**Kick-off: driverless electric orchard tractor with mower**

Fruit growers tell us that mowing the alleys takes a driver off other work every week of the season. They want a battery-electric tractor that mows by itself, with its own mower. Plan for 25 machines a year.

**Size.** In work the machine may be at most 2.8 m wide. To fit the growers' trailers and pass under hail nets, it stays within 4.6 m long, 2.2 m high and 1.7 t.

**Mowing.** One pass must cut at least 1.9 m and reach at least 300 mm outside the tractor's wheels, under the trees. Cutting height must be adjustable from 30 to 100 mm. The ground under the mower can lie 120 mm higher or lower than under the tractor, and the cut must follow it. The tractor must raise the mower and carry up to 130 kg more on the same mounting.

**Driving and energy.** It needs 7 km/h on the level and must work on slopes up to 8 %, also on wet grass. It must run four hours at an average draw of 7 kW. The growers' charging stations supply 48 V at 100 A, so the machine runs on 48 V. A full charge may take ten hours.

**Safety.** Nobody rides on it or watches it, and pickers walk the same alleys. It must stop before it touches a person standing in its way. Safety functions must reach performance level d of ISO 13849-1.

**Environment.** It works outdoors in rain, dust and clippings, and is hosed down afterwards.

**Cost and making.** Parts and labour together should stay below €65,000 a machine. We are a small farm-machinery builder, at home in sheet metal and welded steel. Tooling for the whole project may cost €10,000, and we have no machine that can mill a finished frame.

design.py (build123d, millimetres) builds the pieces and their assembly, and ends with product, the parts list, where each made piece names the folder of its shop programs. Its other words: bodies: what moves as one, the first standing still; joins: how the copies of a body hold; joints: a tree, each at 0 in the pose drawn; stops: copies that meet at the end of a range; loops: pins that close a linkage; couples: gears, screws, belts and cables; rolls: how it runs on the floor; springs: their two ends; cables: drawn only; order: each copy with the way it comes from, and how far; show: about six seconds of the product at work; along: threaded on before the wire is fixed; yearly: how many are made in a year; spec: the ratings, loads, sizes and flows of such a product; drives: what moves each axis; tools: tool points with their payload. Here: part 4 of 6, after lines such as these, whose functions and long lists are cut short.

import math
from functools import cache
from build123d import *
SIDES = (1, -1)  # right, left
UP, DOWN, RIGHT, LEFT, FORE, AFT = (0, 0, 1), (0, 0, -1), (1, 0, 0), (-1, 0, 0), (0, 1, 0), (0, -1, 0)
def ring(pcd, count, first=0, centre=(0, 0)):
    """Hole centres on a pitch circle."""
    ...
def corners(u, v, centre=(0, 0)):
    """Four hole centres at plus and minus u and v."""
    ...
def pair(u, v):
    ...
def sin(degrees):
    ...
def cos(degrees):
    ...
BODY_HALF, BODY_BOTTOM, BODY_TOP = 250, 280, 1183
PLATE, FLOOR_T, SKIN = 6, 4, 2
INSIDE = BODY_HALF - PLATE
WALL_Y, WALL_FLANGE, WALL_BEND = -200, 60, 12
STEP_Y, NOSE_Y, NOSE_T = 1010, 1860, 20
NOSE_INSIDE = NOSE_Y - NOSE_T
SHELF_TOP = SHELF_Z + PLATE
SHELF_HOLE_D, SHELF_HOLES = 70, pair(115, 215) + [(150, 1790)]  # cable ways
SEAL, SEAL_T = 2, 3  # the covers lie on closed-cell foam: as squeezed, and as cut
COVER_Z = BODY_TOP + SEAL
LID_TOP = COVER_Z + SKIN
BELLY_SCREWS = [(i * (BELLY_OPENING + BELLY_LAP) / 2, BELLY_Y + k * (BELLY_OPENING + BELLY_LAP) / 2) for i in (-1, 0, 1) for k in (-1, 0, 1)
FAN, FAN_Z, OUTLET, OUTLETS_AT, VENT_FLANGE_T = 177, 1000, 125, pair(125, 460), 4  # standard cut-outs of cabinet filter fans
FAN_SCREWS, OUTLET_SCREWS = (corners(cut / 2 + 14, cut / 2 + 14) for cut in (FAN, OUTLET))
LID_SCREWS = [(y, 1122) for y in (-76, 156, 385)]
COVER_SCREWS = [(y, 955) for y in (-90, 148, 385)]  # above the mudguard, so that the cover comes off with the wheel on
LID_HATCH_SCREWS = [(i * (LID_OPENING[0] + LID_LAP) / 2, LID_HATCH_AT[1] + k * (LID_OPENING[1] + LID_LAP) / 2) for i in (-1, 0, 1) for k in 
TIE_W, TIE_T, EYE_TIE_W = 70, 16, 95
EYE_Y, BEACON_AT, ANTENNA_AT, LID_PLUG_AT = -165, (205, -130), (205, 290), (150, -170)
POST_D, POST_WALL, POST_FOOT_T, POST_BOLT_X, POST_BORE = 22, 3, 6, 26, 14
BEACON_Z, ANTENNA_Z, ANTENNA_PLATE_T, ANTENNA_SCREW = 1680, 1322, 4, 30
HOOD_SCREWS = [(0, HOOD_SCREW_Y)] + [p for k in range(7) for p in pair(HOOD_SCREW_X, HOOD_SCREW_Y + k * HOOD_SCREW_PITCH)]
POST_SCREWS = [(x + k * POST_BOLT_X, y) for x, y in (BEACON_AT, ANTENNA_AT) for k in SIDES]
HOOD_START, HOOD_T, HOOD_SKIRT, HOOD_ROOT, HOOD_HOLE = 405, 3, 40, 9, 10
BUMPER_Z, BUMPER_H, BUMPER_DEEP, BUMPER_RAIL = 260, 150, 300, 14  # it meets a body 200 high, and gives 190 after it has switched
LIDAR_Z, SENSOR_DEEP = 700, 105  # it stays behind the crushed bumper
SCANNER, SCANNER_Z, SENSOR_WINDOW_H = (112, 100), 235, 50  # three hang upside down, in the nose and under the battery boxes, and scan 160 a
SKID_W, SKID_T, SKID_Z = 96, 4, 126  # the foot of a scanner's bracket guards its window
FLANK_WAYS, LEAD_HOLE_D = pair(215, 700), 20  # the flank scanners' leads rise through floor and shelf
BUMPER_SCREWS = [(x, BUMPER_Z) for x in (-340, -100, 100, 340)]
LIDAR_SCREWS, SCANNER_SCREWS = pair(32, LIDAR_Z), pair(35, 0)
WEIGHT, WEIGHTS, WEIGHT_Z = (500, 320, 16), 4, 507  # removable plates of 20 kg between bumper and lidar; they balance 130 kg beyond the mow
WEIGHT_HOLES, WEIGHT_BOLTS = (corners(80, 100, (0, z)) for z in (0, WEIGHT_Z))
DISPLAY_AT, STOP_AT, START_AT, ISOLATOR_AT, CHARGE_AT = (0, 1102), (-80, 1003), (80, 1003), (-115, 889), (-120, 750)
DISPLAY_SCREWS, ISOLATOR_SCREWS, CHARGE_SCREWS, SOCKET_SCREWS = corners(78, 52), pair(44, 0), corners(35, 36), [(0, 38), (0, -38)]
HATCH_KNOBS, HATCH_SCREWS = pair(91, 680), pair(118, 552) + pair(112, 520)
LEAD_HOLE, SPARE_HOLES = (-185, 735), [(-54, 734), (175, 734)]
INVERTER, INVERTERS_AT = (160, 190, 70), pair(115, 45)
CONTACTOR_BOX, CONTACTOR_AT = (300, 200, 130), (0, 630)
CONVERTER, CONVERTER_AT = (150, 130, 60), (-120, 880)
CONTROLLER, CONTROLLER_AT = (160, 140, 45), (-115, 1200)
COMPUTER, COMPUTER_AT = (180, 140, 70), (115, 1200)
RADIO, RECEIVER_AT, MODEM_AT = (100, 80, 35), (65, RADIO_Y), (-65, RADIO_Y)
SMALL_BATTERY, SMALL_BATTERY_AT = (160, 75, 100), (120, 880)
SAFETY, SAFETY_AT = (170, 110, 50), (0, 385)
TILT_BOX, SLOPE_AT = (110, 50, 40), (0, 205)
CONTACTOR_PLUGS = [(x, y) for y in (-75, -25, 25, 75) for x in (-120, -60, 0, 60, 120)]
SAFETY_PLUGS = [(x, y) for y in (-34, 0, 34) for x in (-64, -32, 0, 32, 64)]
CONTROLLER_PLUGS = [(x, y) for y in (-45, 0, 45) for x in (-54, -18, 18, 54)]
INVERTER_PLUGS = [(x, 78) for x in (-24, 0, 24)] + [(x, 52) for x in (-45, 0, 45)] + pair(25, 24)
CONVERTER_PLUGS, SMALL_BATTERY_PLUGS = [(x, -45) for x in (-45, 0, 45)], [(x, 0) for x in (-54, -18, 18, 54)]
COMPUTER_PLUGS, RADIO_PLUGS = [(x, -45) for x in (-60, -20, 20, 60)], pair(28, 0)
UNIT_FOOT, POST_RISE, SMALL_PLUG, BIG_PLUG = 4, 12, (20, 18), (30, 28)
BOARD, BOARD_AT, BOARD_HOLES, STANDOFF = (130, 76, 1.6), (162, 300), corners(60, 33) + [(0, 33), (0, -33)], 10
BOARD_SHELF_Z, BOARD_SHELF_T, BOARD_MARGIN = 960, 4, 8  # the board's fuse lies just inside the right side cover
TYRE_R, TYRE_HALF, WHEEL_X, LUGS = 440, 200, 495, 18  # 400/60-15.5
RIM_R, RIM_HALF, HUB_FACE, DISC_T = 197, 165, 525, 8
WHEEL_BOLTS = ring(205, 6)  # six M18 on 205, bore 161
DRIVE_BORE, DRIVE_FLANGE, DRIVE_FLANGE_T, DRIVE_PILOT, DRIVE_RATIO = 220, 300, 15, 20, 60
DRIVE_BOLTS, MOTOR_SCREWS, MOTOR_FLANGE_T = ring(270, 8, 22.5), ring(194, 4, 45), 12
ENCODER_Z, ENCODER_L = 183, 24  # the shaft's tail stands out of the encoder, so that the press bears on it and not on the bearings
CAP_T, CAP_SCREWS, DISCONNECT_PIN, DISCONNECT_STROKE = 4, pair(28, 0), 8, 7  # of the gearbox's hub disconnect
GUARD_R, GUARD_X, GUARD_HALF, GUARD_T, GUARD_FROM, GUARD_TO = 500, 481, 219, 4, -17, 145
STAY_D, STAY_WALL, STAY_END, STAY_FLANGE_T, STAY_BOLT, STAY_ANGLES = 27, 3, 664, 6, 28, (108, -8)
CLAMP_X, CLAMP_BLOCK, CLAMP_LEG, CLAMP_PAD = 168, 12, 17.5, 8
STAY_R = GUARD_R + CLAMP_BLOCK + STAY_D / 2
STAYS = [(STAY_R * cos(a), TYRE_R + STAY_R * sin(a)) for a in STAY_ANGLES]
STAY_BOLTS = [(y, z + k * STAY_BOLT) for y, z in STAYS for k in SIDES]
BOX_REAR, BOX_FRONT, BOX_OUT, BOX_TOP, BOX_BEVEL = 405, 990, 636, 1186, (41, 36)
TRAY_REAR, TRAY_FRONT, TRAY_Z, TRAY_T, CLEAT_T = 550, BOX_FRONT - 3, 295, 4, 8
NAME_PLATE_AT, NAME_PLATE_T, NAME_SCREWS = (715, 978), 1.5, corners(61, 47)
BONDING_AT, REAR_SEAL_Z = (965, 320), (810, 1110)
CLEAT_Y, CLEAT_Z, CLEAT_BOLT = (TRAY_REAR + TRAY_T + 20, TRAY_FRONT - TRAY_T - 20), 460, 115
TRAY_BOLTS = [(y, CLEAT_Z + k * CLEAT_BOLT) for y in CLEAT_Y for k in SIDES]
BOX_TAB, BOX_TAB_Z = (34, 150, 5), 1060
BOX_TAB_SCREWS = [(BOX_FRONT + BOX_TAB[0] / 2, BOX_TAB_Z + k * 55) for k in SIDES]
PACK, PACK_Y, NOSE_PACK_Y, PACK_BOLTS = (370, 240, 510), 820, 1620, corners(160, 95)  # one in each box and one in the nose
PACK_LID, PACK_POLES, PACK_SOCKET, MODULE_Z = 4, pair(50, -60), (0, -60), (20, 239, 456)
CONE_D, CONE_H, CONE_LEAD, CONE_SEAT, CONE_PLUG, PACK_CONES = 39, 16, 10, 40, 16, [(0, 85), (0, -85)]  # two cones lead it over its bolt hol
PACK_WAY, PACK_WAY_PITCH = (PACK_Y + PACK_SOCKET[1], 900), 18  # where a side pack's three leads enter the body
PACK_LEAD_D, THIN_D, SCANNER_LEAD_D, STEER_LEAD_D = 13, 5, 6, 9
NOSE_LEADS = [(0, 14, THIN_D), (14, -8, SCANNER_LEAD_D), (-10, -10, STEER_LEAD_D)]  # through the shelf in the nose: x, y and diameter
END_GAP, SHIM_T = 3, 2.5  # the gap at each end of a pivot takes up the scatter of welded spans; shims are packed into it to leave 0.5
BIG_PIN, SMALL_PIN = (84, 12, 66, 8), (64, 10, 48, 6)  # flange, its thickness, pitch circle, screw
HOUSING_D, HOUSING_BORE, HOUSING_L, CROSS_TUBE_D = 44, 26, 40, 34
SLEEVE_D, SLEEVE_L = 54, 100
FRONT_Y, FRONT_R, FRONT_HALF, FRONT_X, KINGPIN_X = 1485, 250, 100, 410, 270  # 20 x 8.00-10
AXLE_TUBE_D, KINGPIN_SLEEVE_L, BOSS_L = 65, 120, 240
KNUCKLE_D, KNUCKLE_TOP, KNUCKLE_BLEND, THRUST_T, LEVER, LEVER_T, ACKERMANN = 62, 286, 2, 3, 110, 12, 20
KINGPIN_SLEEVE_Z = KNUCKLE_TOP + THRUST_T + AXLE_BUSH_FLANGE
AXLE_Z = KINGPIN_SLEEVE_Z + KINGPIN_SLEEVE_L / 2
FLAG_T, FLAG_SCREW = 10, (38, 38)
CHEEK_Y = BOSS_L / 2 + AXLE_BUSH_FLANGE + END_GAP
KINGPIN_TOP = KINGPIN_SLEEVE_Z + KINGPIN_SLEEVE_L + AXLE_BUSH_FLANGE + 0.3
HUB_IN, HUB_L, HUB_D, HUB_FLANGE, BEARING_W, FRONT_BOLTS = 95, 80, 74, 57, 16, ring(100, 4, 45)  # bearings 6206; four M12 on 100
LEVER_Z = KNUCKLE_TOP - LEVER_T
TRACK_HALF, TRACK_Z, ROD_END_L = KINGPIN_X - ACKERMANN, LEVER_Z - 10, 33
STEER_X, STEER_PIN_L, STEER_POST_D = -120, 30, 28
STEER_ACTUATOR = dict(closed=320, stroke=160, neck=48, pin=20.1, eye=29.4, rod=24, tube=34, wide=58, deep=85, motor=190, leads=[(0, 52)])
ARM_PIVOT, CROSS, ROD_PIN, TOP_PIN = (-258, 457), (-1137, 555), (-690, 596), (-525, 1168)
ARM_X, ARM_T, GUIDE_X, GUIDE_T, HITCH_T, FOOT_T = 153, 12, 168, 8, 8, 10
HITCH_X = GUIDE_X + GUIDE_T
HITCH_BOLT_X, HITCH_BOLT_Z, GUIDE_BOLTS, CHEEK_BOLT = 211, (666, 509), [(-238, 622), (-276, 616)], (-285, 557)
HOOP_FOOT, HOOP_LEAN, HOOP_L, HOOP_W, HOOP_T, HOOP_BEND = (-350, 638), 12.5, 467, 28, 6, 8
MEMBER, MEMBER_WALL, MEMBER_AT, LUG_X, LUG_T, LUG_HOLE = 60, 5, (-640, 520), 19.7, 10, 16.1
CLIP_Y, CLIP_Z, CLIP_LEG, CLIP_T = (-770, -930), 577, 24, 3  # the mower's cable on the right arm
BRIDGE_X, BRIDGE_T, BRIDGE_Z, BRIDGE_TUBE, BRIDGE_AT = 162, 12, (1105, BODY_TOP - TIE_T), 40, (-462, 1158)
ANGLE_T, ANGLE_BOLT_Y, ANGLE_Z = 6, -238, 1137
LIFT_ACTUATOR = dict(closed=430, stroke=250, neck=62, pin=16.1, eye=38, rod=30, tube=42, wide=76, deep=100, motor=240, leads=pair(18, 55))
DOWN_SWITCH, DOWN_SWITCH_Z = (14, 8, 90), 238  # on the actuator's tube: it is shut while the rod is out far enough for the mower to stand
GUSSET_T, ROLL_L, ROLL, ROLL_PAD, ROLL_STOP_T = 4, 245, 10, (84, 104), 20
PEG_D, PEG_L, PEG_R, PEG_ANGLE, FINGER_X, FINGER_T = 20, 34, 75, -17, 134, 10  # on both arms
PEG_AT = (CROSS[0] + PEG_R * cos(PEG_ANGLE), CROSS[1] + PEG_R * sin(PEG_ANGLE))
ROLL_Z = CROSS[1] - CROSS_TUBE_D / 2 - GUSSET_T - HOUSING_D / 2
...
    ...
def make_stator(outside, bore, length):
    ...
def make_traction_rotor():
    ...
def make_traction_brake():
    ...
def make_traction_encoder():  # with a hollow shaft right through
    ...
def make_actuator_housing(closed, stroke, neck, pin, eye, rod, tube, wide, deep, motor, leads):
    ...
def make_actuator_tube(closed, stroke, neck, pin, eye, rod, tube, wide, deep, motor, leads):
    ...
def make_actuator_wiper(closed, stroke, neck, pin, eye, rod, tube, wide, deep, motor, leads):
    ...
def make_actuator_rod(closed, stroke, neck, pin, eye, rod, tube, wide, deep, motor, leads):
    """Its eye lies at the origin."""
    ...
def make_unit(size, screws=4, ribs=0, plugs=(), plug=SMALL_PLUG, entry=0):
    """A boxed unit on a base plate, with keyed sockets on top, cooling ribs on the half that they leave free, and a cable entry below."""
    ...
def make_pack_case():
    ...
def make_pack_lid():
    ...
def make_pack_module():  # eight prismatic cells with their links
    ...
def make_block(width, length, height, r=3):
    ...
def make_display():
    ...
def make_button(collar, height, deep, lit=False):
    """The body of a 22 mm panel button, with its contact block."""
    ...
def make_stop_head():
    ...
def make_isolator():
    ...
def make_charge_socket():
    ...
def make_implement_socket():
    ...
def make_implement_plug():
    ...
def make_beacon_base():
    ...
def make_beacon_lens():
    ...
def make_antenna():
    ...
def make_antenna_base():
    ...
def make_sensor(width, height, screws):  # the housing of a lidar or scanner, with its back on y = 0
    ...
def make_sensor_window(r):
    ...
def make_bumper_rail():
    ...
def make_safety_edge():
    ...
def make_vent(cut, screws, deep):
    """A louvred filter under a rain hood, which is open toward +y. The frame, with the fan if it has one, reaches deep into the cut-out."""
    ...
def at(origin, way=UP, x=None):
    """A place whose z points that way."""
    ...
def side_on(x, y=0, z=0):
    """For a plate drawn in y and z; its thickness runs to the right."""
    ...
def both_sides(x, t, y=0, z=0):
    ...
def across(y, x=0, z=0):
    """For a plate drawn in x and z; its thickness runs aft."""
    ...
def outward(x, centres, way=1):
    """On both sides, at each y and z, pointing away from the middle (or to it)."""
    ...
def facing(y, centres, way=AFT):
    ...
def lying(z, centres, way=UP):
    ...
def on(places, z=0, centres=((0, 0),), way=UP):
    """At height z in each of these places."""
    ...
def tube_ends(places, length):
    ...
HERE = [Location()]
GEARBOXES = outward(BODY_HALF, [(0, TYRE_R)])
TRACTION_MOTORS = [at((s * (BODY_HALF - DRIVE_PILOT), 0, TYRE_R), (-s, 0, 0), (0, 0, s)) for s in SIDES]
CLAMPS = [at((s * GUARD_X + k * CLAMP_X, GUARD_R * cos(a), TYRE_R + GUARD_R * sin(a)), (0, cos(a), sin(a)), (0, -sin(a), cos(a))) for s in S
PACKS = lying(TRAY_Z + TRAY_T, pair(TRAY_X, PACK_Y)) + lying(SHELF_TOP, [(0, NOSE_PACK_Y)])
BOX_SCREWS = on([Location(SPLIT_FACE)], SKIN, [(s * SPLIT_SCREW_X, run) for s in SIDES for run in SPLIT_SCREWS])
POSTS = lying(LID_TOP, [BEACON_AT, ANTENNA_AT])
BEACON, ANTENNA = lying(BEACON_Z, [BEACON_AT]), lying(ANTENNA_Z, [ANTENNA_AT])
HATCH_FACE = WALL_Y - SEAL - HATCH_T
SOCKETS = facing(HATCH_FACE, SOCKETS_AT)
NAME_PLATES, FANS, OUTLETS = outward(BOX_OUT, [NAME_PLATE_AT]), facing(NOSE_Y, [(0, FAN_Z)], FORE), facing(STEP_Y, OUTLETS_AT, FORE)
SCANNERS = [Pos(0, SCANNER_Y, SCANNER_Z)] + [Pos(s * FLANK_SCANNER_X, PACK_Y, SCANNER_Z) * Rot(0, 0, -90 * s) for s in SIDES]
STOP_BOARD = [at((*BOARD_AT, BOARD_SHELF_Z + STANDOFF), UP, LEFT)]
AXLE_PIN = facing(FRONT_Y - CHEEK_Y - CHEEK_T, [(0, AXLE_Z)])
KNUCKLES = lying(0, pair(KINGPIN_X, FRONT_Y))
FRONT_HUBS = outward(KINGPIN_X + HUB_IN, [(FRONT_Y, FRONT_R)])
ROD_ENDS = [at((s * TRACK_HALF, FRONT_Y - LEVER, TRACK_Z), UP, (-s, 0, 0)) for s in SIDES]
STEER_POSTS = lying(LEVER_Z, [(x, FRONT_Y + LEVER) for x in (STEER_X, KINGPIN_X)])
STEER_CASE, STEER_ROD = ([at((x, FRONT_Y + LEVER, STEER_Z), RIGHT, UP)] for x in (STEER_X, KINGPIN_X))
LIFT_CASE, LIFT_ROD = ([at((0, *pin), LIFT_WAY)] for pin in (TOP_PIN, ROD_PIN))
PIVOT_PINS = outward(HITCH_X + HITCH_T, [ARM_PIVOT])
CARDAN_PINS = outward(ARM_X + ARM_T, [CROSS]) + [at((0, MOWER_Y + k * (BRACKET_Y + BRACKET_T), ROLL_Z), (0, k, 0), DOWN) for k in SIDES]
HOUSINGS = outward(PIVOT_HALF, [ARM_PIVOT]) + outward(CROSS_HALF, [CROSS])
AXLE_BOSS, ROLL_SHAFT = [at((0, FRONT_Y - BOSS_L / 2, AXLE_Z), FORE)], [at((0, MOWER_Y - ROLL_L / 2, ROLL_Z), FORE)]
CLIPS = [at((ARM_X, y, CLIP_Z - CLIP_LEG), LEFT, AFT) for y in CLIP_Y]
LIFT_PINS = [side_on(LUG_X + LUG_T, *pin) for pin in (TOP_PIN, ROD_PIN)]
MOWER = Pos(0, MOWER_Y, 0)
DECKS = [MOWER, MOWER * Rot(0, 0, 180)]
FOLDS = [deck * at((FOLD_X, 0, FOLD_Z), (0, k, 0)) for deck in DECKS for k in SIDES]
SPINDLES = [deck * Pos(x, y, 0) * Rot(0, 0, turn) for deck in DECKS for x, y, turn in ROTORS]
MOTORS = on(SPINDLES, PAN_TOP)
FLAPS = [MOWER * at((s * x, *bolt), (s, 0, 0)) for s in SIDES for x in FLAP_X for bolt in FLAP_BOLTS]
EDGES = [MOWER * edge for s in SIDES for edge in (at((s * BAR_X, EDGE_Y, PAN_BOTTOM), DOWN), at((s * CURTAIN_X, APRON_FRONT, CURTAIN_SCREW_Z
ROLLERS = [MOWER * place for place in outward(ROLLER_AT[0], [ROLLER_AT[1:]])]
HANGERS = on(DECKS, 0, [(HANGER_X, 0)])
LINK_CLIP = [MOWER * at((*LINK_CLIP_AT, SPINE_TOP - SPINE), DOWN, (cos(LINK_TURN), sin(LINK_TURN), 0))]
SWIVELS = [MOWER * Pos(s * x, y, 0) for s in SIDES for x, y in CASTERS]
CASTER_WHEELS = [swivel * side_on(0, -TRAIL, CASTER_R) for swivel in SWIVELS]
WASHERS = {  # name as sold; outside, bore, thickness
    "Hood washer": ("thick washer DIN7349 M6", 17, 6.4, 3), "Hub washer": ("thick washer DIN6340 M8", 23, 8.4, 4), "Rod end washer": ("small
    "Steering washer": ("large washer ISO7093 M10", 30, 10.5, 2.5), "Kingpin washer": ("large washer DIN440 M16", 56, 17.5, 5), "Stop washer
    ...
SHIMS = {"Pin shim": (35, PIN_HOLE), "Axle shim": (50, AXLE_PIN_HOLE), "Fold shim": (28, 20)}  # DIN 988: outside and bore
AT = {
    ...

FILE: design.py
    "Top frame": [Pos(0, 0, BODY_TOP - PLATE)], "Top gasket": [Pos(0, 0, BODY_TOP)], "Stop washer": lying(BODY_TOP, HOOD_SCREWS + POST_SCREWS),
    "Belly gasket": [Pos(0, 0, BODY_BOTTOM - SEAL_T)], "Belly cover": [Pos(0, 0, BODY_BOTTOM - SEAL - FLOOR_T)],
    "Belly screw": lying(BODY_BOTTOM - SEAL - FLOOR_T, BELLY_SCREWS, DOWN), "Belly nut": lying(BODY_BOTTOM + FLOOR_T, BELLY_SCREWS),
    "Filter fan": FANS, "Outlet filter": OUTLETS, "Vent screw": on(FANS, VENT_FLANGE_T, FAN_SCREWS) + on(OUTLETS, VENT_FLANGE_T, OUTLET_SCREWS),
    "Lid nut": lying(COVER_Z, LID_HATCH_SCREWS, DOWN), "Lid hatch gasket": [Pos(0, 0, LID_TOP)], "Lid hatch": [Pos(0, 0, LID_TOP + SEAL)], "Lid hatch screw": lying(LID_TOP + SEAL + SKIN, LID_HATCH_SCREWS),
    "Slot seal": facing(WALL_Y + PLATE, pair(BRIDGE_X + BRIDGE_T / 2, 0)), "Lead grommet": lying(BODY_BOTTOM, FLANK_WAYS, DOWN) + lying(SHELF_TOP, FLANK_WAYS),
    "Lid": HERE, "Lid plug": lying(LID_TOP, [LID_PLUG_AT]), "Side gasket": both_sides(BODY_HALF, SEAL_T), "Side cover": both_sides(BODY_HALF + SEAL, SKIN),
    "Lid screw": outward(BODY_HALF + SEAL + 2 * SKIN, LID_SCREWS), "Side cover screw": outward(BODY_HALF + SEAL + SKIN, COVER_SCREWS),
    "Hood": [Pos(0, 0, COVER_Z)], "Hood washer": lying(COVER_Z + HOOD_T, HOOD_SCREWS), "Wall plug": facing(WALL_Y, SPARE_HOLES),
    "Hatch gasket": [across(WALL_Y)], "Hatch": [across(WALL_Y - SEAL)], "Hatch knob": facing(HATCH_FACE, HATCH_KNOBS), "Hatch screw": facing(HATCH_FACE, HATCH_SCREWS),
    "Eye bolt": [Pos(0, EYE_Y, BODY_TOP)], "Post foot": POSTS, "Post screw": on(POSTS, POST_FOOT_T, pair(POST_BOLT_X, 0)),
    "Beacon pole": on(POSTS[:1], POST_FOOT_T), "Beacon base": BEACON, "Beacon lens": BEACON, "Beacon screw": on(BEACON, 9, [(0, POST_D / 2 + 10)], FORE),
    "Antenna post": on(POSTS[1:], POST_FOOT_T), "Antenna plate": ANTENNA, "Antenna base": on(ANTENNA, ANTENNA_PLATE_T), "Antenna": on(ANTENNA, ANTENNA_PLATE_T),
    "Antenna screw": on(ANTENNA, 0, corners(ANTENNA_SCREW, ANTENNA_SCREW), DOWN),
    "Display": facing(WALL_Y, [DISPLAY_AT]), "Display glass": facing(WALL_Y - 8, [DISPLAY_AT]), "Display screw": facing(WALL_Y + PLATE, shifted(DISPLAY_SCREWS, DISPLAY_AT), FORE),
    "Emergency stop body": facing(WALL_Y, [STOP_AT]), "Emergency stop head": facing(WALL_Y, [STOP_AT]), "Start button": facing(WALL_Y, [START_AT]),
    "Button nut": facing(WALL_Y + PLATE, [STOP_AT, START_AT], FORE),
    "Isolator": facing(WALL_Y, [ISOLATOR_AT]), "Isolator screw": facing(WALL_Y + PLATE, shifted(ISOLATOR_SCREWS, ISOLATOR_AT), FORE),
    "Charge socket": facing(WALL_Y, [CHARGE_AT]), "Charge socket screw": facing(WALL_Y - 7, shifted(CHARGE_SCREWS, CHARGE_AT)),
    "Implement socket": SOCKETS, "Implement plug": SOCKETS[:1], "Socket screw": on(SOCKETS, 4, SOCKET_SCREWS), "Grommet": facing(WALL_Y, [LEAD_HOLE]),
    "Shelf grommet": lying(SHELF_TOP, SHELF_HOLES[:2]), "Nose seal": lying(SHELF_TOP, SHELF_HOLES[2:]), "Pack seal": outward(INSIDE, [PACK_WAY], -1), "Post grommet": lying(BODY_TOP - TIE_T, [BEACON_AT, ANTENNA_AT], DOWN),
    "Lidar": [Pos(0, NOSE_Y, LIDAR_Z)], "Lidar window": [Pos(0, NOSE_Y + 60, LIDAR_Z + 25)], "Bumper rail": [Pos(0, NOSE_Y, BUMPER_Z)], "Safety edge": [Pos(0, NOSE_Y, BUMPER_Z)],
    "Scanner bracket": SCANNERS, "Safety scanner": SCANNERS, "Scanner window": on(SCANNERS, -SCANNER[1] / 2, [(0, 55)], DOWN), "Scanner screw": on(SCANNERS, 0, shifted(SCANNER_SCREWS, (0, -SKID_T)), AFT),
    "Nose screw": facing(NOSE_INSIDE, LIDAR_SCREWS + BUMPER_SCREWS),
    "Nose weight": [across(NOSE_Y + (k + 1) * WEIGHT[2], 0, WEIGHT_Z) for k in range(WEIGHTS)], "Weight bolt": facing(NOSE_INSIDE, WEIGHT_BOLTS), "Weight nut": facing(NOSE_Y + WEIGHTS * WEIGHT[2], WEIGHT_BOLTS, FORE),
    "Inverter": lying(SHELF_TOP, INVERTERS_AT), "Contactor box": lying(SHELF_TOP, [CONTACTOR_AT]), "Converter": lying(SHELF_TOP, [CONVERTER_AT]),
    "Vehicle controller": lying(SHELF_TOP, [CONTROLLER_AT]), "Navigation computer": lying(SHELF_TOP, [COMPUTER_AT]),
    "RTK receiver": lying(BODY_TOP, [RECEIVER_AT]), "Modem": lying(BODY_TOP, [MODEM_AT]),
    "Small battery": lying(SHELF_TOP, [SMALL_BATTERY_AT]), "Safety controller": lying(SHELF_TOP, [SAFETY_AT]), "Slope sensor": lying(SHELF_TOP, [SLOPE_AT]),
    "Unit screw": lying(SHELF_TOP + UNIT_FOOT, shelf_screws()) + lying(BODY_TOP + UNIT_FOOT, RADIO_SCREWS),
    "Board shelf": lying(BOARD_SHELF_Z - BOARD_SHELF_T, [BOARD_AT]), "Standoff": on(STOP_BOARD, -STANDOFF, BOARD_HOLES), "Stop board": STOP_BOARD, "Board screw": on(STOP_BOARD, BOARD[2], BOARD_HOLES),
    "Tray": lying(0, pair(TRAY_X, 0)), "Tray cleat": outward(BODY_HALF, [(y, CLEAT_Z) for y in CLEAT_Y]), "Tray bolt": outward(BODY_HALF + CLEAT_T, TRAY_BOLTS), "Tray nut": outward(INSIDE, TRAY_BOLTS, -1),
    "Right tray side": HERE, "Left tray side": HERE, "Right box cover": HERE, "Left box cover": HERE,
    "Box rear": [at((0, BOX_REAR + SKIN / 2, 0), (0, -s, 0), (s, 0, 0)) for s in SIDES], "Box front": [at((0, BOX_FRONT - SKIN / 2, 0), (0, -s, 0), (s, 0, 0)) for s in SIDES],
    "Box tab": outward(BODY_HALF, [(BOX_TAB_SCREWS[0][0], BOX_TAB_Z)]), "Box tab screw": outward(BODY_HALF + BOX_TAB[2], BOX_TAB_SCREWS),
    "Box screw": BOX_SCREWS, "Box nut": on(BOX_SCREWS, -SKIN - TRAY_T, way=DOWN), "Name plate": NAME_PLATES, "Name plate screw": on(NAME_PLATES, NAME_PLATE_T, NAME_SCREWS),
    "Box heel": lying(0, pair((BODY_HALF + BOX_OUT) / 2, 0)), "Box seal": [Pos(s * (BODY_HALF + SKIN), (BOX_REAR + BOX_FRONT) / 2, BOX_TOP) * Rot(0, 0, 90 - 90 * s) for s in SIDES],
    "Box rear seal": [at((s * (BODY_HALF + SKIN), BOX_REAR, sum(REAR_SEAL_Z) / 2), AFT, (s, 0, 0)) for s in SIDES], "Bonding screw": outward(BOX_OUT, [BONDING_AT]), "Pack cone": on(PACKS, 0, PACK_CONES),
    "Battery case": PACKS, "Battery lid": on(PACKS, PACK[2] - PACK_LID), "Battery module": [p for pack in PACKS for z in MODULE_Z[:2] for p in on([pack], z)], "Battery manager": on(PACKS, MODULE_Z[2]),
    "Battery bolt": on(PACKS[:2], -TRAY_T, PACK_BOLTS, DOWN) + on(PACKS[2:], -PLATE, PACK_BOLTS, DOWN),
    "Gearbox housing": GEARBOXES, "Gearbox hub": GEARBOXES, "Gearbox sun": [at((s * BODY_HALF, 0, TYRE_R), (s, 0, 0), (0, 0, s)) for s in SIDES],
    "Disconnect cap": on(GEARBOXES, GEAR_NOSE), "Disconnect pin": GEARBOXES, "Disconnect screw": on(GEARBOXES, GEAR_NOSE + CAP_T, CAP_SCREWS),
    "Wheel bearing": [p for box in GEARBOXES for z in (147, 210) for p in on([box], z)], "Wheel seal": on(GEARBOXES, 238), "Drive bolt": on(GEARBOXES, DRIVE_FLANGE_T, DRIVE_BOLTS),
    "Traction motor housing": TRACTION_MOTORS, "Traction motor stator": on(TRACTION_MOTORS, 32), "Traction motor rotor": TRACTION_MOTORS,
    "Traction motor bearing": [p for motor in TRACTION_MOTORS for z in (5, 120) for p in on([motor], z)],
    "Traction brake": on(TRACTION_MOTORS, 135), "Brake disc": on(TRACTION_MOTORS, 135.3), "Traction encoder": on(TRACTION_MOTORS, ENCODER_Z), "Traction motor screw": on(TRACTION_MOTORS, MOTOR_FLANGE_T, MOTOR_SCREWS),
    "Rear rim": outward(WHEEL_X, [(0, TYRE_R)]), "Rear tyre": [side_on(s * WHEEL_X, 0, TYRE_R) for s in SIDES], "Wheel bolt": on(GEARBOXES, GEAR_FACE + DISC_T, WHEEL_BOLTS),
    "Mudguard": [side_on(s * GUARD_X, 0, TYRE_R) for s in SIDES], "Stay flange": outward(BODY_HALF, STAYS), "Stay tube": outward(BODY_HALF + STAY_FLANGE_T, STAYS), "Stay cap": outward(STAY_END, STAYS),
    "Stay bolt": outward(BODY_HALF + STAY_FLANGE_T, STAY_BOLTS), "Stay nut": outward(INSIDE, STAY_BOLTS, -1), "Clamp block": CLAMPS, "U bolt": on(CLAMPS, STAY_R - GUARD_R), "U bolt nut": on(CLAMPS, -CLAMP_PAD, pair(CLAMP_LEG, 0), DOWN),
    "Axle beam": [Pos(0, FRONT_Y, AXLE_Z)], "Axle boss": AXLE_BOSS, "Kingpin sleeve": on(KNUCKLES, KINGPIN_SLEEVE_Z),
    "Axle pin": AXLE_PIN, "Pin flag": AXLE_PIN, "Flag bolt": on(AXLE_PIN, FLAG_T, [FLAG_SCREW]), "Axle shim": [at((0, FRONT_Y + k * CHEEK_Y, AXLE_Z), (0, -k, 0)) for k in SIDES],
    "Actuator lug": [Pos(STEER_X, FRONT_Y, LEVER_Z + POST_L)], "Actuator post": STEER_POSTS,
    "Kingpin": KNUCKLES, "Stub axle": outward(KINGPIN_X, [(FRONT_Y, FRONT_R)]), "Right lever": on(KNUCKLES[:1], LEVER_Z), "Left lever": [KNUCKLES[1] * at((0, 0, KNUCKLE_TOP), DOWN, LEFT)],
    "Thrust ring": on(KNUCKLES, KNUCKLE_TOP), "Kingpin washer": on(KNUCKLES, KINGPIN_TOP),
    "Front hub": FRONT_HUBS, "Bearing spacer": on(FRONT_HUBS, BEARING_W), "Hub bearing inner": [p for hub in FRONT_HUBS for z in (0, HUB_L - BEARING_W) for p in on([hub], z)],
    "Stub washer": on(FRONT_HUBS, HUB_L), "Front wheel bolt": on(FRONT_HUBS, HUB_FLANGE + 4, FRONT_BOLTS),
    "Front rim": outward(FRONT_X, [(FRONT_Y, FRONT_R)]), "Front tyre": outward(FRONT_X, [(FRONT_Y, FRONT_R)]),
    "Track rod": [side_on(0, FRONT_Y - LEVER, TRACK_Z)], "Rod end body": ROD_ENDS, "Rod end ball": ROD_ENDS, "Rod end nut": outward(TRACK_HALF - ROD_END_L, [(FRONT_Y - LEVER, TRACK_Z)]),
    "Rod end washer": on(ROD_ENDS, 8), "Rod end bolt": on(ROD_ENDS, -8, way=DOWN),
    "Steering actuator housing": STEER_CASE, "Steering actuator tube": STEER_CASE, "Steering actuator wiper": STEER_CASE, "Steering actuator rod": STEER_ROD,
    "Steering washer": on(STEER_POSTS, -STEER_PIN_L, way=DOWN),
    "Pivot pin": PIVOT_PINS, "Pivot pin screw": on(PIVOT_PINS, SMALL_PIN[1], ring(SMALL_PIN[2], 3)), "Cardan pin": CARDAN_PINS, "Cardan pin screw": on(CARDAN_PINS, BIG_PIN[1], ring(BIG_PIN[2], 3)),
    "Pin shim": on(PIVOT_PINS, -HITCH_T, way=DOWN) + on(CARDAN_PINS[:2], -ARM_T, way=DOWN) + on(CARDAN_PINS[2:], -BRACKET_T, way=DOWN), "Tie rod": [side_on(TIE_ROD_HALF, *CROSS)],
    "Hitch foot": facing(WALL_Y, pair(HITCH_BOLT_X, 0)), "Hitch cheek": both_sides(HITCH_X, HITCH_T), "Cheek bolt": outward(HITCH_X + HITCH_T, [CHEEK_BOLT]), "Guide plate": both_sides(GUIDE_X, GUIDE_T),
    "Hoop": [at((0, *HOOP_FOOT), (0, -sin(HOOP_LEAN), cos(HOOP_LEAN)))], "Guide bolt": outward(GUIDE_X, GUIDE_BOLTS, -1), "Guide nut": outward(HITCH_X + HITCH_T, GUIDE_BOLTS),
    "Hitch bolt": facing(WALL_Y - FOOT_T, [p for z in HITCH_BOLT_Z for p in pair(HITCH_BOLT_X, z)]), "Hitch nut": facing(WALL_Y + PLATE, [p for z in HITCH_BOLT_Z for p in pair(HITCH_BOLT_X, z)], FORE),
    "Lift arm": both_sides(ARM_X, ARM_T), "Pivot tube": [Pos(0, *ARM_PIVOT)], "Lift member": [Pos(0, *MEMBER_AT)], "Rod lug": both_sides(LUG_X, LUG_T),
    "Arm gusset": [at((s * ARM_X, MEMBER_AT[0] - MEMBER / 2, MEMBER_AT[1]), (0, 0, s), (s, 0, 0)) for s in SIDES],
    "Arm bush housing": HOUSINGS[:2], "Cross bush housing": HOUSINGS[2:], "Cross bar": [Pos(0, *CROSS)], "Cross web": [side_on(0, *CROSS)],
    "Pitch finger": both_sides(FINGER_X, FINGER_T, *CROSS), "Pitch peg": outward(ARM_X + ARM_T - PEG_L, [PEG_AT]),
    "Cross gusset": [Pos(0, MOWER_Y, ROLL_Z + HOUSING_D / 2)], "Cross collar": [across(MOWER_Y, 0, ROLL_Z)], "Roll shaft": ROLL_SHAFT,
    "Arm bush": on(HOUSINGS[:2], HOUSING_L), "Cross bush": on(HOUSINGS[2:], HOUSING_L) + tube_ends(ROLL_SHAFT, ROLL_L),
    "Axle bush": tube_ends(on(KNUCKLES, KINGPIN_SLEEVE_Z), KINGPIN_SLEEVE_L) + tube_ends(AXLE_BOSS, BOSS_L), "Caster bush": tube_ends(on(SWIVELS, SLEEVE_Z), SLEEVE_L),
    "Bridge side": both_sides(BRIDGE_X, BRIDGE_T), "Bridge tube": [Pos(0, *BRIDGE_AT)], "Top lug": both_sides(LUG_X, LUG_T),
    "Bridge angle": [at((s * (BRIDGE_X + BRIDGE_T), WALL_Y, ANGLE_Z), (0, 0, s), (s, 0, 0)) for s in SIDES],
    "Angle bolt": outward(BRIDGE_X, [(ANGLE_BOLT_Y, ANGLE_Z)], -1), "Angle nut": outward(BRIDGE_X + BRIDGE_T + ANGLE_T, [(ANGLE_BOLT_Y, ANGLE_Z)]),
    "Bridge bolt": facing(WALL_Y - ANGLE_T, pair(HITCH_BOLT_X, ANGLE_Z)), "Bridge nut": facing(WALL_Y + PLATE, pair(HITCH_BOLT_X, ANGLE_Z), FORE),
    "Lift actuator housing": LIFT_CASE, "Lift actuator tube": LIFT_CASE, "Lift actuator wiper": LIFT_CASE, "Lift actuator rod": LIFT_ROD,
    "Deck down switch": on(LIFT_CASE, DOWN_SWITCH_Z, [(0, -(LIFT_ACTUATOR["tube"] + DOWN_SWITCH[1]) / 2)]),
    "Cable clip": CLIPS, "Clip screw": on(CLIPS, CLIP_T), "Lift pin": LIFT_PINS, "Lift pin washer": on(LIFT_PINS, -60, way=DOWN),
    "Front beam": on(DECKS[:1], BEAM_Z + BEAM_H / 2, [(0, BEAM_Y - BEAM_W / 2)]), "Rear beam": on(DECKS[1:], BEAM_Z + BEAM_H / 2, [(0, BEAM_Y - BEAM_W / 2)]),
    "Beam cap": [deck * cap for deck in DECKS for cap in outward(BEAM_HALF, [(BEAM_Y - BEAM_W / 2, BEAM_Z + BEAM_H / 2)])],
    "Frame post": on(DECKS, BEAM_Z + BEAM_H, [(0, SPINE_RUN)]), "Spine": on([MOWER], SPINE_TOP - SPINE / 2), "Frame gusset": [deck * across(BEAM_Y + 4) for deck in DECKS],
    "Yoke": [across(MOWER_Y + BEAM_Y + YOKE_T)], "Top plate": on([MOWER], SPINE_TOP), "Roll bracket": [deck * at((0, BRACKET_Y, BRACKET_Z), FORE, LEFT) for deck in DECKS], "Roll stop": [across(MOWER_Y)],
    "Bolt sleeve": on([MOWER], SPINE_TOP - SPINE, BRACKET_BOLTS), "Bracket bolt": on([MOWER], BRACKET_Z, BRACKET_BOLTS), "Bracket nut": on([MOWER], SPINE_TOP - SPINE, BRACKET_BOLTS, DOWN),
    "Beam lug": [deck * across(k * (BEAM_LUG_Y - BEAM_LUG_T / 2) + BEAM_LUG_T / 2, FOLD_X, FOLD_Z) for deck in DECKS for k in SIDES], "Fold bush": on(FOLDS, BEAM_LUG_Y),
    "Grease nipple": on(FOLDS, BEAM_LUG_Y - BEAM_LUG_T / 2, [(-BEAM_LUG_R, 0)], LEFT), "Link clip": LINK_CLIP, "Link clip screw": on(LINK_CLIP, CLIP_T),
    "Type plate": facing(MOWER_Y - BEAM_Y, [TYPE_PLATE_AT]), "Type plate screw": facing(MOWER_Y - BEAM_Y - 1, shifted(TYPE_SCREWS, TYPE_PLATE_AT)),
    "Spine sleeve": on([MOWER], HANGER_Z), "Hanger eye": [deck * side_on(HANGER_X, 0, HANGER_Z) for deck in DECKS], "Hanger socket": HANGERS,
    "Hanger rod": on(HANGERS, FOLD_STOP_Z + HANGER_ROD_GRIP), "Fold stop": on(HANGERS, FOLD_STOP_Z, way=DOWN), "Fold stop nut": on(HANGERS, FOLD_STOP_Z - WASHERS["Fold stop"][-1], way=DOWN),
    "Spring seat": on(HANGERS, SEAT_Z), "Deck spring": on(HANGERS, SEAT_Z + SEAT_T), "Seat nut": on(HANGERS, SEAT_Z, way=DOWN),
    "Hanger bolt": outward(HANGER_X + HANGER_T / 2, [(MOWER_Y, HANGER_Z)])[:1], "Hanger nut": outward(HANGER_X + HANGER_T / 2, [(MOWER_Y, HANGER_Z)])[1:],
    "Deck pan": DECKS, "Deck floor": on(DECKS, PAN_BOTTOM), "Deck post": on(DECKS, DECK_POST_Z, DECK_POSTS), "Hanger tab": on(DECKS, TAB_Z),
    "Tab cheek": [deck * across(k * (TAB_HALF - TAB_CHEEK_T / 2)) for deck in DECKS for k in SIDES],
    "Pan corner": on(DECKS, PAN_BOTTOM, PAN_CORNERS), "Pocket wall": [deck * side_on(POCKET_X - POCKET_T) for deck in DECKS],
    "Spindle tube": on(SPINDLES, PAN_BOTTOM + PAN_FLOOR_T), "Deck plug": on(DECKS, PAN_BOTTOM, HAND_HOLES, DOWN),
    "Right apron": [MOWER], "Left apron": [MOWER], "Curtain": EDGES[1::2],
    "Edge spacer": on(EDGES, 0, EDGE_SCREWS), "Edge strip": on(EDGES, MAT_T - MAT_SQUEEZE), "Edge screw": on(EDGES, MAT_T - MAT_SQUEEZE + STRIP_T, EDGE_SCREWS),
    "Roller arm": [MOWER * side_on(s * (ROLLER_AT[0] + k * (ROLLER_SLEEVE[1] + ROLLER_ARM_T) / 2)) for s in SIDES for k in SIDES], "Roller": ROLLERS, "Roller sleeve": on(ROLLERS, -ROLLER_SLEEVE[1] / 2),
    "Roller bolt": on(ROLLERS, -ROLLER_SLEEVE[1] / 2 - ROLLER_ARM_T, way=DOWN), "Roller nut": on(ROLLERS, ROLLER_SLEEVE[1] / 2 + ROLLER_ARM_T),
    "Deck lug": [deck * at((FOLD_X, k * PAN_HALF, FOLD_Z), (0, k, 0), (-k, 0, 0)) for deck in DECKS for k in SIDES],

    "Pivot sleeve": on(FOLDS, PAN_HALF + DECK_LUG_T), "Fold shim": on(FOLDS, PIVOT_END - SHIM_T), "Fold washer": on(FOLDS, PIVOT_END),
    "Right caster tube": [MOWER], "Left caster tube": [MOWER], "Caster sleeve": on(SWIVELS, SLEEVE_Z), "Saddle": [deck * across(k * SADDLE_Y, TUBE_X, PAN_TOP) for deck in DECKS for k in SIDES],
    "Right mat": on([MOWER], MAT_Z), "Left mat": on([MOWER], MAT_Z), "Mat strip": on(DECKS, DECK_POST_Z - STRIP_T, [(FOLD_X, k * STRIP_Y) for k in SIDES]), "Mat bolt": on(DECKS, DECK_POST_Z - STRIP_T, MAT_BOLTS, DOWN),
    "Flap lug": [MOWER * side_on(s * (x + FLAP_T)) for s in SIDES for x in FLAP_X], "Flap arm": [MOWER * side_on(s * x) for s in SIDES for x in FLAP_X],
    "Flap bar": on([MOWER], 0, pair(BAR_X, 0)), "Flap bolt": on(FLAPS, -FLAP_T / 2, way=DOWN), "Flap nut": on(FLAPS, 1.5 * FLAP_T),
    "Right end guard": [MOWER], "Left end guard": [MOWER], "End guard bolt": outward(PAN_OUT + END_GUARD_T, shifted(END_GUARD_BOLTS, (MOWER_Y, 0))),
    "End guard nut": outward(PAN_OUT - PAN_T, shifted(END_GUARD_BOLTS, (MOWER_Y, 0)), -1),
    "Rotor motor housing": MOTORS, "Rotor motor cap": MOTORS, "Rotor motor stator": on(MOTORS, 75), "Rotor motor shaft": MOTORS,
    "Rotor motor bearing": [p for motor in MOTORS for z in (5, 205) for p in on([motor], z)], "Rotor motor bolt": on(MOTORS, MOTOR_FOOT, MOTOR_BOLTS),
    "Conduit": on(DECKS, PAN_TOP, CONDUITS), "Duct vent": on(DECKS, PAN_TOP, [VENT_AT]), "Rotor drive": on(DECKS, PAN_TOP, [DRIVE_BOX_AT]), "Tilt sensor": on(DECKS, PAN_TOP, [TILT_AT]),
    "Drive seal": on(DECKS, PAN_TOP + DRIVE_GROOVE[1] / 2, [DRIVE_BOX_AT]), "Link gland": on(DECKS, LINK_Z, shifted([DRIVE_BOX_AT], (-DRIVE_BOX[0] / 2, 0)), LEFT),
    "Deck unit screw": on(DECKS, PAN_TOP + UNIT_FOOT, DECK_UNIT_SCREWS), "Deck unit nut": on(DECKS, PAN_TOP - PAN_T, DECK_UNIT_SCREWS, DOWN),
    "Blade hub": SPINDLES, "Hub washer": on(SPINDLES, HUB_STEP, way=DOWN),
    "Blade": on(SPINDLES, CUT_Z), "Blade bolt": on(SPINDLES, CUT_Z, BLADE_BOLTS, DOWN),
    "Caster fork": SWIVELS, "Caster stem": SWIVELS, "Height spacer": [swivel * Pos(0, 0, z) for swivel in SWIVELS for z in SPACER_Z], "Linch pin": on(SWIVELS, LINCH_Z),
    "Linch ring": [swivel * Location((-LINCH_PIVOT, 0, LINCH_Z), (0, -6.5, 0)) for swivel in SWIVELS],
    "Caster tyre": CASTER_WHEELS, "Caster rim": CASTER_WHEELS, "Caster bearings": CASTER_WHEELS,
    "Caster axle bolt": on(CASTER_WHEELS, -FORK_HALF - FORK_T, way=DOWN), "Caster axle nut": on(CASTER_WHEELS, FORK_HALF + FORK_T),
}
for fastener in ("Hood screw", "Kingpin bolt", "Steering bolt", "Stub nut", "Lift pin nut", "Fold bolt", "Hub screw"):  # each bears on its washer
    washer = fastener.rpartition(" ")[0] + " washer"
    AT[fastener] = on(AT[washer], WASHERS[washer][-1])
AT["Hub bearing outer"] = AT["Hub bearing inner"]

SCREWS = {  # standard, thread, length
    "Lid screw": ("ISO7380", 6, 12), "Side cover screw": ("ISO7380", 6, 12), "Hood screw": ("ISO7380", 6, 16), "Hatch screw": ("ISO7380", 6, 12),
    "Box screw": ("ISO7380", 6, 16), "Box tab screw": ("ISO7380", 6, 12), "Charge socket screw": ("ISO7380", 6, 16), "Post screw": ("ISO4762", 6, 25), "Beacon screw": ("ISO4762", 6, 10),
    "Antenna screw": ("ISO4762", 5, 16), "Isolator screw": ("ISO4762", 5, 16), "Display screw": ("ISO4762", 4, 12), "Socket screw": ("ISO4762", 4, 10),
    "Nose screw": ("ISO4762", 6, 30), "Unit screw": ("ISO4762", 6, 10), "Deck unit screw": ("ISO4762", 6, 16), "Vent screw": ("ISO4762", 6, 12), "Belly screw": ("ISO4017", 6, 16),
    "Board screw": ("ISO7045", 3, 6), "Type plate screw": ("ISO7045", 3, 6), "Name plate screw": ("ISO7045", 3, 6), "Tray bolt": ("ISO4017", 10, 25), "Battery bolt": ("ISO4017", 10, 20),
    "Drive bolt": ("ISO4762", 12, 35), "Traction motor screw": ("ISO4762", 8, 25), "Wheel bolt": ("wheel bolt", 18, 28), "Stay bolt": ("ISO4017", 8, 20),
    "Kingpin bolt": ("ISO4017", 16, 30), "Flag bolt": ("ISO4017", 10, 20), "Steering bolt": ("ISO4017", 10, 16), "Clip screw": ("ISO7380", 6, 12), "Front wheel bolt": ("ISO4017", 12, 16), "Rod end bolt": ("ISO4017", 12, 30),
    "Pivot pin screw": ("ISO4017", 6, 16), "Cardan pin screw": ("ISO4017", 8, 20), "Guide bolt": ("ISO4017", 10, 30), "Cheek bolt": ("ISO4017", 10, 12),
    "Hitch bolt": ("ISO4017", 12, 30), "Angle bolt": ("ISO4017", 12, 35), "Bridge bolt": ("ISO4017", 12, 25), "Bracket bolt": ("ISO4017", 10, 100),
    "Hanger bolt": ("ISO4017", 12, 130), "Fold bolt": ("ISO4017", 12, 50), "Mat bolt": ("ISO4017", 8, 16), "Flap bolt": ("ISO4017", 8, 25),
    "End guard bolt": ("ISO4017", 8, 16), "Rotor motor bolt": ("ISO4017", 8, 25), "Hub screw": ("ISO4762", 8, 20), "Blade bolt": ("ISO4017", 8, 16),
    "Caster axle bolt": ("ISO4017", 12, 240), "Roller bolt": ("ISO4017", 12, 90), "Edge screw": ("ISO7380", 5, 12), "Link clip screw": ("ISO7380", 6, 12),
    "Lid hatch screw": ("ISO7380", 6, 12), "Scanner screw": ("ISO4762", 6, 16), "Disconnect screw": ("ISO4017", 6, 12), "Bonding screw": ("ISO7380", 6, 8), "Weight bolt": ("ISO4017", 12, 100),
}
DRY_SCREWS = ("Guide bolt", "Angle bolt", "Bracket bolt", "Hanger bolt", "Flap bolt", "Caster axle bolt", "Roller bolt", "Weight bolt", "Box screw",  # these have lock nuts
              "Beacon screw", "Display screw", "Unit screw", "Hood screw", "Vent screw")  # thread lock would crack the plastics at these
WELD_NUTS = {  # thread, across flats, height
    "Hitch nut": (12, 19, 10), "Bridge nut": (12, 19, 10), "Tray nut": (10, 17, 8), "Stay nut": (8, 14, 6.5), "End guard nut": (8, 14, 6.5), "Deck unit nut": (6, 11, 5), "Belly nut": (6, 11, 5), "Lid nut": (6, 11, 5),
}
NUTS = {
    "Box nut": ("ISO7040", 6), "U bolt nut": ("ISO7040", 8), "Flap nut": ("ISO7040", 8), "Guide nut": ("ISO7040", 10), "Stub nut": ("ISO7040", 16), "Rod end nut": ("ISO4035", 12), "Bracket nut": ("ISO7040", 10),
    **{name: ("ISO7040", 12) for name in ("Angle nut", "Lift pin nut", "Hanger nut", "Caster axle nut", "Roller nut", "Weight nut")}, "Fold stop nut": ("ISO4035", 12), "Seat nut": ("ISO4035", 12),
}


def placed(name, piece):
    return [place * piece for place in AT[name]]


def fasteners(name):
    return placed(name, make_screw(*SCREWS[name]) if name in SCREWS else make_nut(*NUTS[name]) if name in NUTS else make_ring(*WASHERS[name][1:]))


def shims(name):
    return placed(name, make_ring(*SHIMS[name], SHIM_T))


if __name__ == "__main__":
    assembly = Compound(children=[
        *placed("Rear wall", make_rear_wall()),  # Rear wall
        *placed("Slot seal", make_slot_seal()),  # Slot seal
        *placed("Side plate", make_side_plate()),  # Side plate
        *placed("Drive ring", make_drive_ring()),  # Drive ring
        *placed("Floor", make_floor()),  # Floor
        *placed("Belly nut", make_weld_nut(*WELD_NUTS["Belly nut"])),  # Belly nut
        *placed("Belly gasket", make_belly_cover(gasket=True)),  # Belly gasket
        *placed("Belly cover", make_belly_cover()),  # Belly cover
        *fasteners("Belly screw"),  # Belly screw
        *placed("Step wall", make_step_wall()),  # Step wall
        *placed("Shelf", make_shelf()),  # Shelf
        *placed("Board shelf", make_board_shelf()),  # Board shelf
        *placed("Pack cone", make_pack_cone()),  # Pack cone
        *placed("Front wall", make_front_wall()),  # Front wall
        *placed("Nose lug", make_nose_lug()),  # Nose lug
        *placed("Nose weight", make_nose_weight()),  # Nose weight
        *fasteners("Weight bolt"),  # Weight bolt
        *fasteners("Weight nut"),  # Weight nut
        *placed("Filter fan", make_vent(FAN, FAN_SCREWS, 80)),  # Filter fan
        *placed("Outlet filter", make_vent(OUTLET, OUTLET_SCREWS, 18)),  # Outlet filter
        *fasteners("Vent screw"),  # Vent screw
        *placed("Axle brace", make_axle_brace()),  # Axle brace
        *placed("Axle cheek", make_axle_cheek()),  # Axle cheek
        *placed("Swing stop", make_swing_stop()),  # Swing stop
        *placed("Eye tie", make_eye_tie()),  # Eye tie
        *placed("Antenna tie", make_antenna_tie()),  # Antenna tie
        *placed("Bridge keeper", make_bridge_keeper()),  # Bridge keeper
        *placed("Top frame", make_top_frame()),  # Top frame
        *placed("Top gasket", make_top_gasket()),  # Top gasket
        *fasteners("Stop washer"),  # Stop washer
        *placed("Lid", make_lid()),  # Lid
        *placed("Lid nut", make_weld_nut(*WELD_NUTS["Lid nut"])),  # Lid nut
        *placed("Lid hatch gasket", make_lid_hatch(gasket=True)),  # Lid hatch gasket
        *placed("Lid hatch", make_lid_hatch()),  # Lid hatch
        *fasteners("Lid hatch screw"),  # Lid hatch screw
        *placed("Lid plug", make_hole_plug(POST_BORE, 20, 5, 4)),  # Lid plug
        *placed("Side gasket", make_side_cover(gasket=True)),  # Side gasket
        *placed("Side cover", make_side_cover()),  # Side cover
        *fasteners("Lid screw"),  # Lid screw
        *fasteners("Side cover screw"),  # Side cover screw
        *placed("Hood", make_hood()),  # Hood
        *fasteners("Hood washer"),  # Hood washer
        *placed("Hatch", make_hatch()),  # Hatch
        *placed("Hatch gasket", make_hatch_gasket()),  # Hatch gasket
        *placed("Wall plug", make_hole_plug(6.5, 8, 1, PLATE)),  # Wall plug
        *placed("Hatch knob", make_knob_screw()),  # Hatch knob
        *fasteners("Hatch screw"),  # Hatch screw
        *placed("Eye bolt", make_eye_bolt()),  # Eye bolt
        *placed("Post foot", make_post_foot()),  # Post foot
        *fasteners("Post screw"),  # Post screw
        *placed("Beacon pole", make_beacon_pole()),  # Beacon pole
        *placed("Beacon base", make_beacon_base()),  # Beacon base
        *placed("Beacon lens", make_beacon_lens()),  # Beacon lens
        *fasteners("Beacon screw"),  # Beacon screw
        *placed("Antenna post", make_antenna_post()),  # Antenna post
        *placed("Antenna plate", make_antenna_plate()),  # Antenna plate
        *placed("Antenna base", make_antenna_base()),  # Antenna base
        *placed("Antenna", make_antenna()),  # Antenna
        *fasteners("Antenna screw"),  # Antenna screw
        *placed("Display", make_display()),  # Display
        *placed("Display glass", make_block(117, 67, 1.6)),  # Display glass
        *fasteners("Display screw"),  # Display screw
        *placed("Emergency stop body", make_button(29.5, 11, 47)),  # Emergency stop body
        *placed("Emergency stop head", make_stop_head()),  # Emergency stop head
        *placed("Start button", make_button(26, 3, 35, lit=True)),  # Start button
        *placed("Button nut", make_ring(29, 22, 6)),  # Button nut
        *placed("Isolator", make_isolator()),  # Isolator
        *fasteners("Isolator screw"),  # Isolator screw
        *placed("Charge socket", make_charge_socket()),  # Charge socket
        *fasteners("Charge socket screw"),  # Charge socket screw
        *placed("Implement socket", make_implement_socket()),  # Implement socket
        *placed("Implement plug", make_implement_plug()),  # Implement plug
        *fasteners("Socket screw"),  # Socket screw
        *placed("Grommet", make_bush(15, LEAD_HOLE_D, 12, 28, 3)),  # Grommet
        *placed("Lead grommet", make_bush(SCANNER_LEAD_D, LEAD_HOLE_D, 12, 28, 3)),  # Lead grommet
        *placed("Shelf grommet", make_bush(60, SHELF_HOLE_D, 12, 80, 3)),  # Shelf grommet
        *placed("Nose seal", make_cable_seal(NOSE_LEADS)),  # Nose seal
        *placed("Pack seal", make_cable_seal([(0, k * PACK_WAY_PITCH, PACK_LEAD_D if k else THIN_D) for k in (-1, 0, 1)])),  # Pack seal
        *placed("Post grommet", make_bush(8, POST_BORE, 28, 19, 2)),  # Post grommet
        *placed("Lidar", make_sensor(90, 50, LIDAR_SCREWS)),  # Lidar
        *placed("Lidar window", make_sensor_window(38)),  # Lidar window
        *placed("Scanner bracket", make_scanner_bracket()),  # Scanner bracket
        *placed("Safety scanner", make_sensor(*SCANNER, SCANNER_SCREWS)),  # Safety scanner
        *placed("Scanner window", make_sensor_window(45)),  # Scanner window
        *fasteners("Scanner screw"),  # Scanner screw
        *placed("Bumper rail", make_bumper_rail()),  # Bumper rail
        *placed("Safety edge", make_safety_edge()),  # Safety edge
        *fasteners("Nose screw"),  # Nose screw
        *placed("Inverter", make_unit(INVERTER, ribs=11, plugs=INVERTER_PLUGS)),  # Inverter
        *placed("Contactor box", make_unit(CONTACTOR_BOX, plugs=CONTACTOR_PLUGS, plug=BIG_PLUG)),  # Contactor box
        *placed("Safety controller", make_unit(SAFETY, 2, plugs=SAFETY_PLUGS)),  # Safety controller
        *placed("Slope sensor", make_unit(TILT_BOX, 2, plugs=[(0, 0)])),  # Slope sensor
        *placed("Converter", make_unit(CONVERTER, 2, ribs=9, plugs=CONVERTER_PLUGS)),  # Converter
        *placed("Vehicle controller", make_unit(CONTROLLER, 2, plugs=CONTROLLER_PLUGS)),  # Vehicle controller
        *placed("Navigation computer", make_unit(COMPUTER, 2, ribs=11, plugs=COMPUTER_PLUGS)),  # Navigation computer
        *placed("RTK receiver", make_unit(RADIO, 2, plugs=RADIO_PLUGS)),  # RTK receiver
        *placed("Modem", make_unit(RADIO, 2, plugs=RADIO_PLUGS)),  # Modem
        *placed("Small battery", make_unit(SMALL_BATTERY, 2, plugs=SMALL_BATTERY_PLUGS)),  # Small battery
        *fasteners("Unit screw"),  # Unit screw
        *placed("Standoff", make_standoff()),  # Standoff
        *placed("Stop board", make_stop_board()),  # Stop board
        *fasteners("Board screw"),  # Board screw
        *placed("Tray", make_tray()),  # Tray
        *placed("Tray cleat", make_tray_cleat()),  # Tray cleat
        *fasteners("Tray bolt"),  # Tray bolt
        *placed("Tray nut", make_weld_nut(*WELD_NUTS["Tray nut"])),  # Tray nut
        *placed("Right tray side", make_tray_side(1)),  # Right tray side
        *placed("Left tray side", make_tray_side(-1)),  # Left tray side
        *fasteners("Bonding screw"),  # Bonding screw
        *placed("Right box cover", make_box_cover(1)),  # Right box cover
        *placed("Left box cover", make_box_cover(-1)),  # Left box cover
        *placed("Box rear", make_box_rear()),  # Box rear
        *placed("Box heel", make_box_heel()),  # Box heel
        *placed("Box seal", make_box_seal(BOX_FRONT - BOX_REAR - 2 * SKIN - 1)),  # Box seal
        *placed("Box rear seal", make_box_seal(REAR_SEAL_Z[1] - REAR_SEAL_Z[0])),  # Box rear seal
        *placed("Box front", make_box_front()),  # Box front
        *placed("Box tab", make_box_tab()),  # Box tab
        *fasteners("Box tab screw"),  # Box tab screw
        *fasteners("Box screw"),  # Box screw
        *fasteners("Box nut"),  # Box nut
        *placed("Name plate", make_name_plate()),  # Name plate
        *fasteners("Name plate screw"),  # Name plate screw
        *placed("Battery case", make_pack_case()),  # Battery case
        *placed("Battery lid", make_pack_lid()),  # Battery lid
        *placed("Battery module", make_pack_module()),  # Battery module
        *placed("Battery manager", make_block(300, 200, 45)),  # Battery manager
        *fasteners("Battery bolt"),  # Battery bolt
        *placed("Gearbox housing", make_gearbox_housing()),  # Gearbox housing
        *placed("Gearbox hub", make_gearbox_hub()),  # Gearbox hub
        *placed("Gearbox sun", make_gearbox_sun()),  # Gearbox sun
        *placed("Disconnect cap", make_disconnect_cap()),  # Disconnect cap
        *placed("Disconnect pin", make_disconnect_pin()),  # Disconnect pin
        *fasteners("Disconnect screw"),  # Disconnect screw
        *placed("Wheel bearing", make_ring(125, 70, 26)),  # Wheel bearing
        *placed("Wheel seal", make_ring(125, 70, 12)),  # Wheel seal
        *fasteners("Drive bolt"),  # Drive bolt
        *placed("Traction motor housing", make_traction_housing()),  # Traction motor housing
        *placed("Traction motor stator", make_stator(156, 102, 76)),  # Traction motor stator
        *placed("Traction motor rotor", make_traction_rotor()),  # Traction motor rotor
        *placed("Traction motor bearing", make_ring(52, 25, 15)),  # Traction motor bearing
        *placed("Traction brake", make_traction_brake()),  # Traction brake
        *placed("Brake disc", make_ring(104, 20, 10)),  # Brake disc
        *placed("Traction encoder", make_traction_encoder()),  # Traction encoder
        *fasteners("Traction motor screw"),  # Traction motor screw
        *placed("Rear rim", make_rim(RIM_R, RIM_HALF, 5, 24, HUB_FACE - WHEEL_X, DISC_T, 161, WHEEL_BOLTS, 18)),  # Rear rim
        *placed("Rear tyre", make_rear_tyre()),  # Rear tyre
        *fasteners("Wheel bolt"),  # Wheel bolt
        *placed("Mudguard", make_mudguard()),  # Mudguard
        *placed("Stay flange", make_stay_flange()),  # Stay flange
        *placed("Stay tube", make_stay_tube()),  # Stay tube
        *placed("Stay cap", make_stay_cap()),  # Stay cap
        *fasteners("Stay bolt"),  # Stay bolt
        *placed("Stay nut", make_weld_nut(*WELD_NUTS["Stay nut"])),  # Stay nut
        *placed("Clamp block", make_clamp_block()),  # Clamp block
        *placed("U bolt", make_u_bolt()),  # U bolt
        *fasteners("U bolt nut"),  # U bolt nut
        *placed("Axle beam", make_axle_beam()),  # Axle beam
        *placed("Axle boss", make_axle_boss()),  # Axle boss
        *placed("Axle pin", make_axle_pin()),  # Axle pin
        *shims("Axle shim"),  # Axle shim
        *placed("Pin flag", make_pin_flag()),  # Pin flag
        *fasteners("Flag bolt"),  # Flag bolt
        *placed("Kingpin sleeve", make_kingpin_sleeve()),  # Kingpin sleeve
        *placed("Actuator lug", make_actuator_lug()),  # Actuator lug
        *placed("Actuator post", make_actuator_post()),  # Actuator post
        *placed("Kingpin", make_kingpin()),  # Kingpin
        *placed("Stub axle", make_stub_axle()),  # Stub axle
        *placed("Right lever", make_right_lever()),  # Right lever
        *placed("Left lever", make_left_lever()),  # Left lever
        *fasteners("Thrust ring"),  # Thrust ring
        *fasteners("Kingpin washer"),  # Kingpin washer
        *placed("Front hub", make_front_hub()),  # Front hub
        *placed("Bearing spacer", make_bearing_spacer()),  # Bearing spacer
        *placed("Hub bearing inner", make_hub_bearing(outer=False)),  # Hub bearing inner
        *fasteners("Stub washer"),  # Stub washer
        *fasteners("Front wheel bolt"),  # Front wheel bolt
        *placed("Front rim", make_rim(127, 88, 3, 14, KINGPIN_X + HUB_IN + HUB_FLANGE - FRONT_X, 4, HUB_D + 0.4, FRONT_BOLTS, 12)),  # Front rim
        *placed("Front tyre", make_tyre(FRONT_R, FRONT_HALF, 127, 88, 45, (-40, -14, 14, 40))),  # Front tyre
        *placed("Track rod", make_track_rod()),  # Track rod
        *placed("Rod end body", make_rod_end_body()),  # Rod end body
        *placed("Rod end ball", make_rod_end_ball()),  # Rod end ball
        *fasteners("Rod end nut"),  # Rod end nut
        *fasteners("Rod end washer"),  # Rod end washer
        *fasteners("Rod end bolt"),  # Rod end bolt
        *placed("Steering actuator housing", make_actuator_housing(**STEER_ACTUATOR)),  # Steering actuator housing
        *placed("Steering actuator tube", make_actuator_tube(**STEER_ACTUATOR)),  # Steering actuator tube
        *placed("Steering actuator wiper", make_actuator_wiper(**STEER_ACTUATOR)),  # Steering actuator wiper
        *placed("Steering actuator rod", make_actuator_rod(**STEER_ACTUATOR)),  # Steering actuator rod
        *fasteners("Steering washer"),  # Steering washer
        *placed("Pivot pin", make_pivot_pin()),  # Pivot pin
        *fasteners("Pivot pin screw"),  # Pivot pin screw
        *placed("Cardan pin", make_cardan_pin()),  # Cardan pin
        *fasteners("Cardan pin screw"),  # Cardan pin screw
        *shims("Pin shim"),  # Pin shim
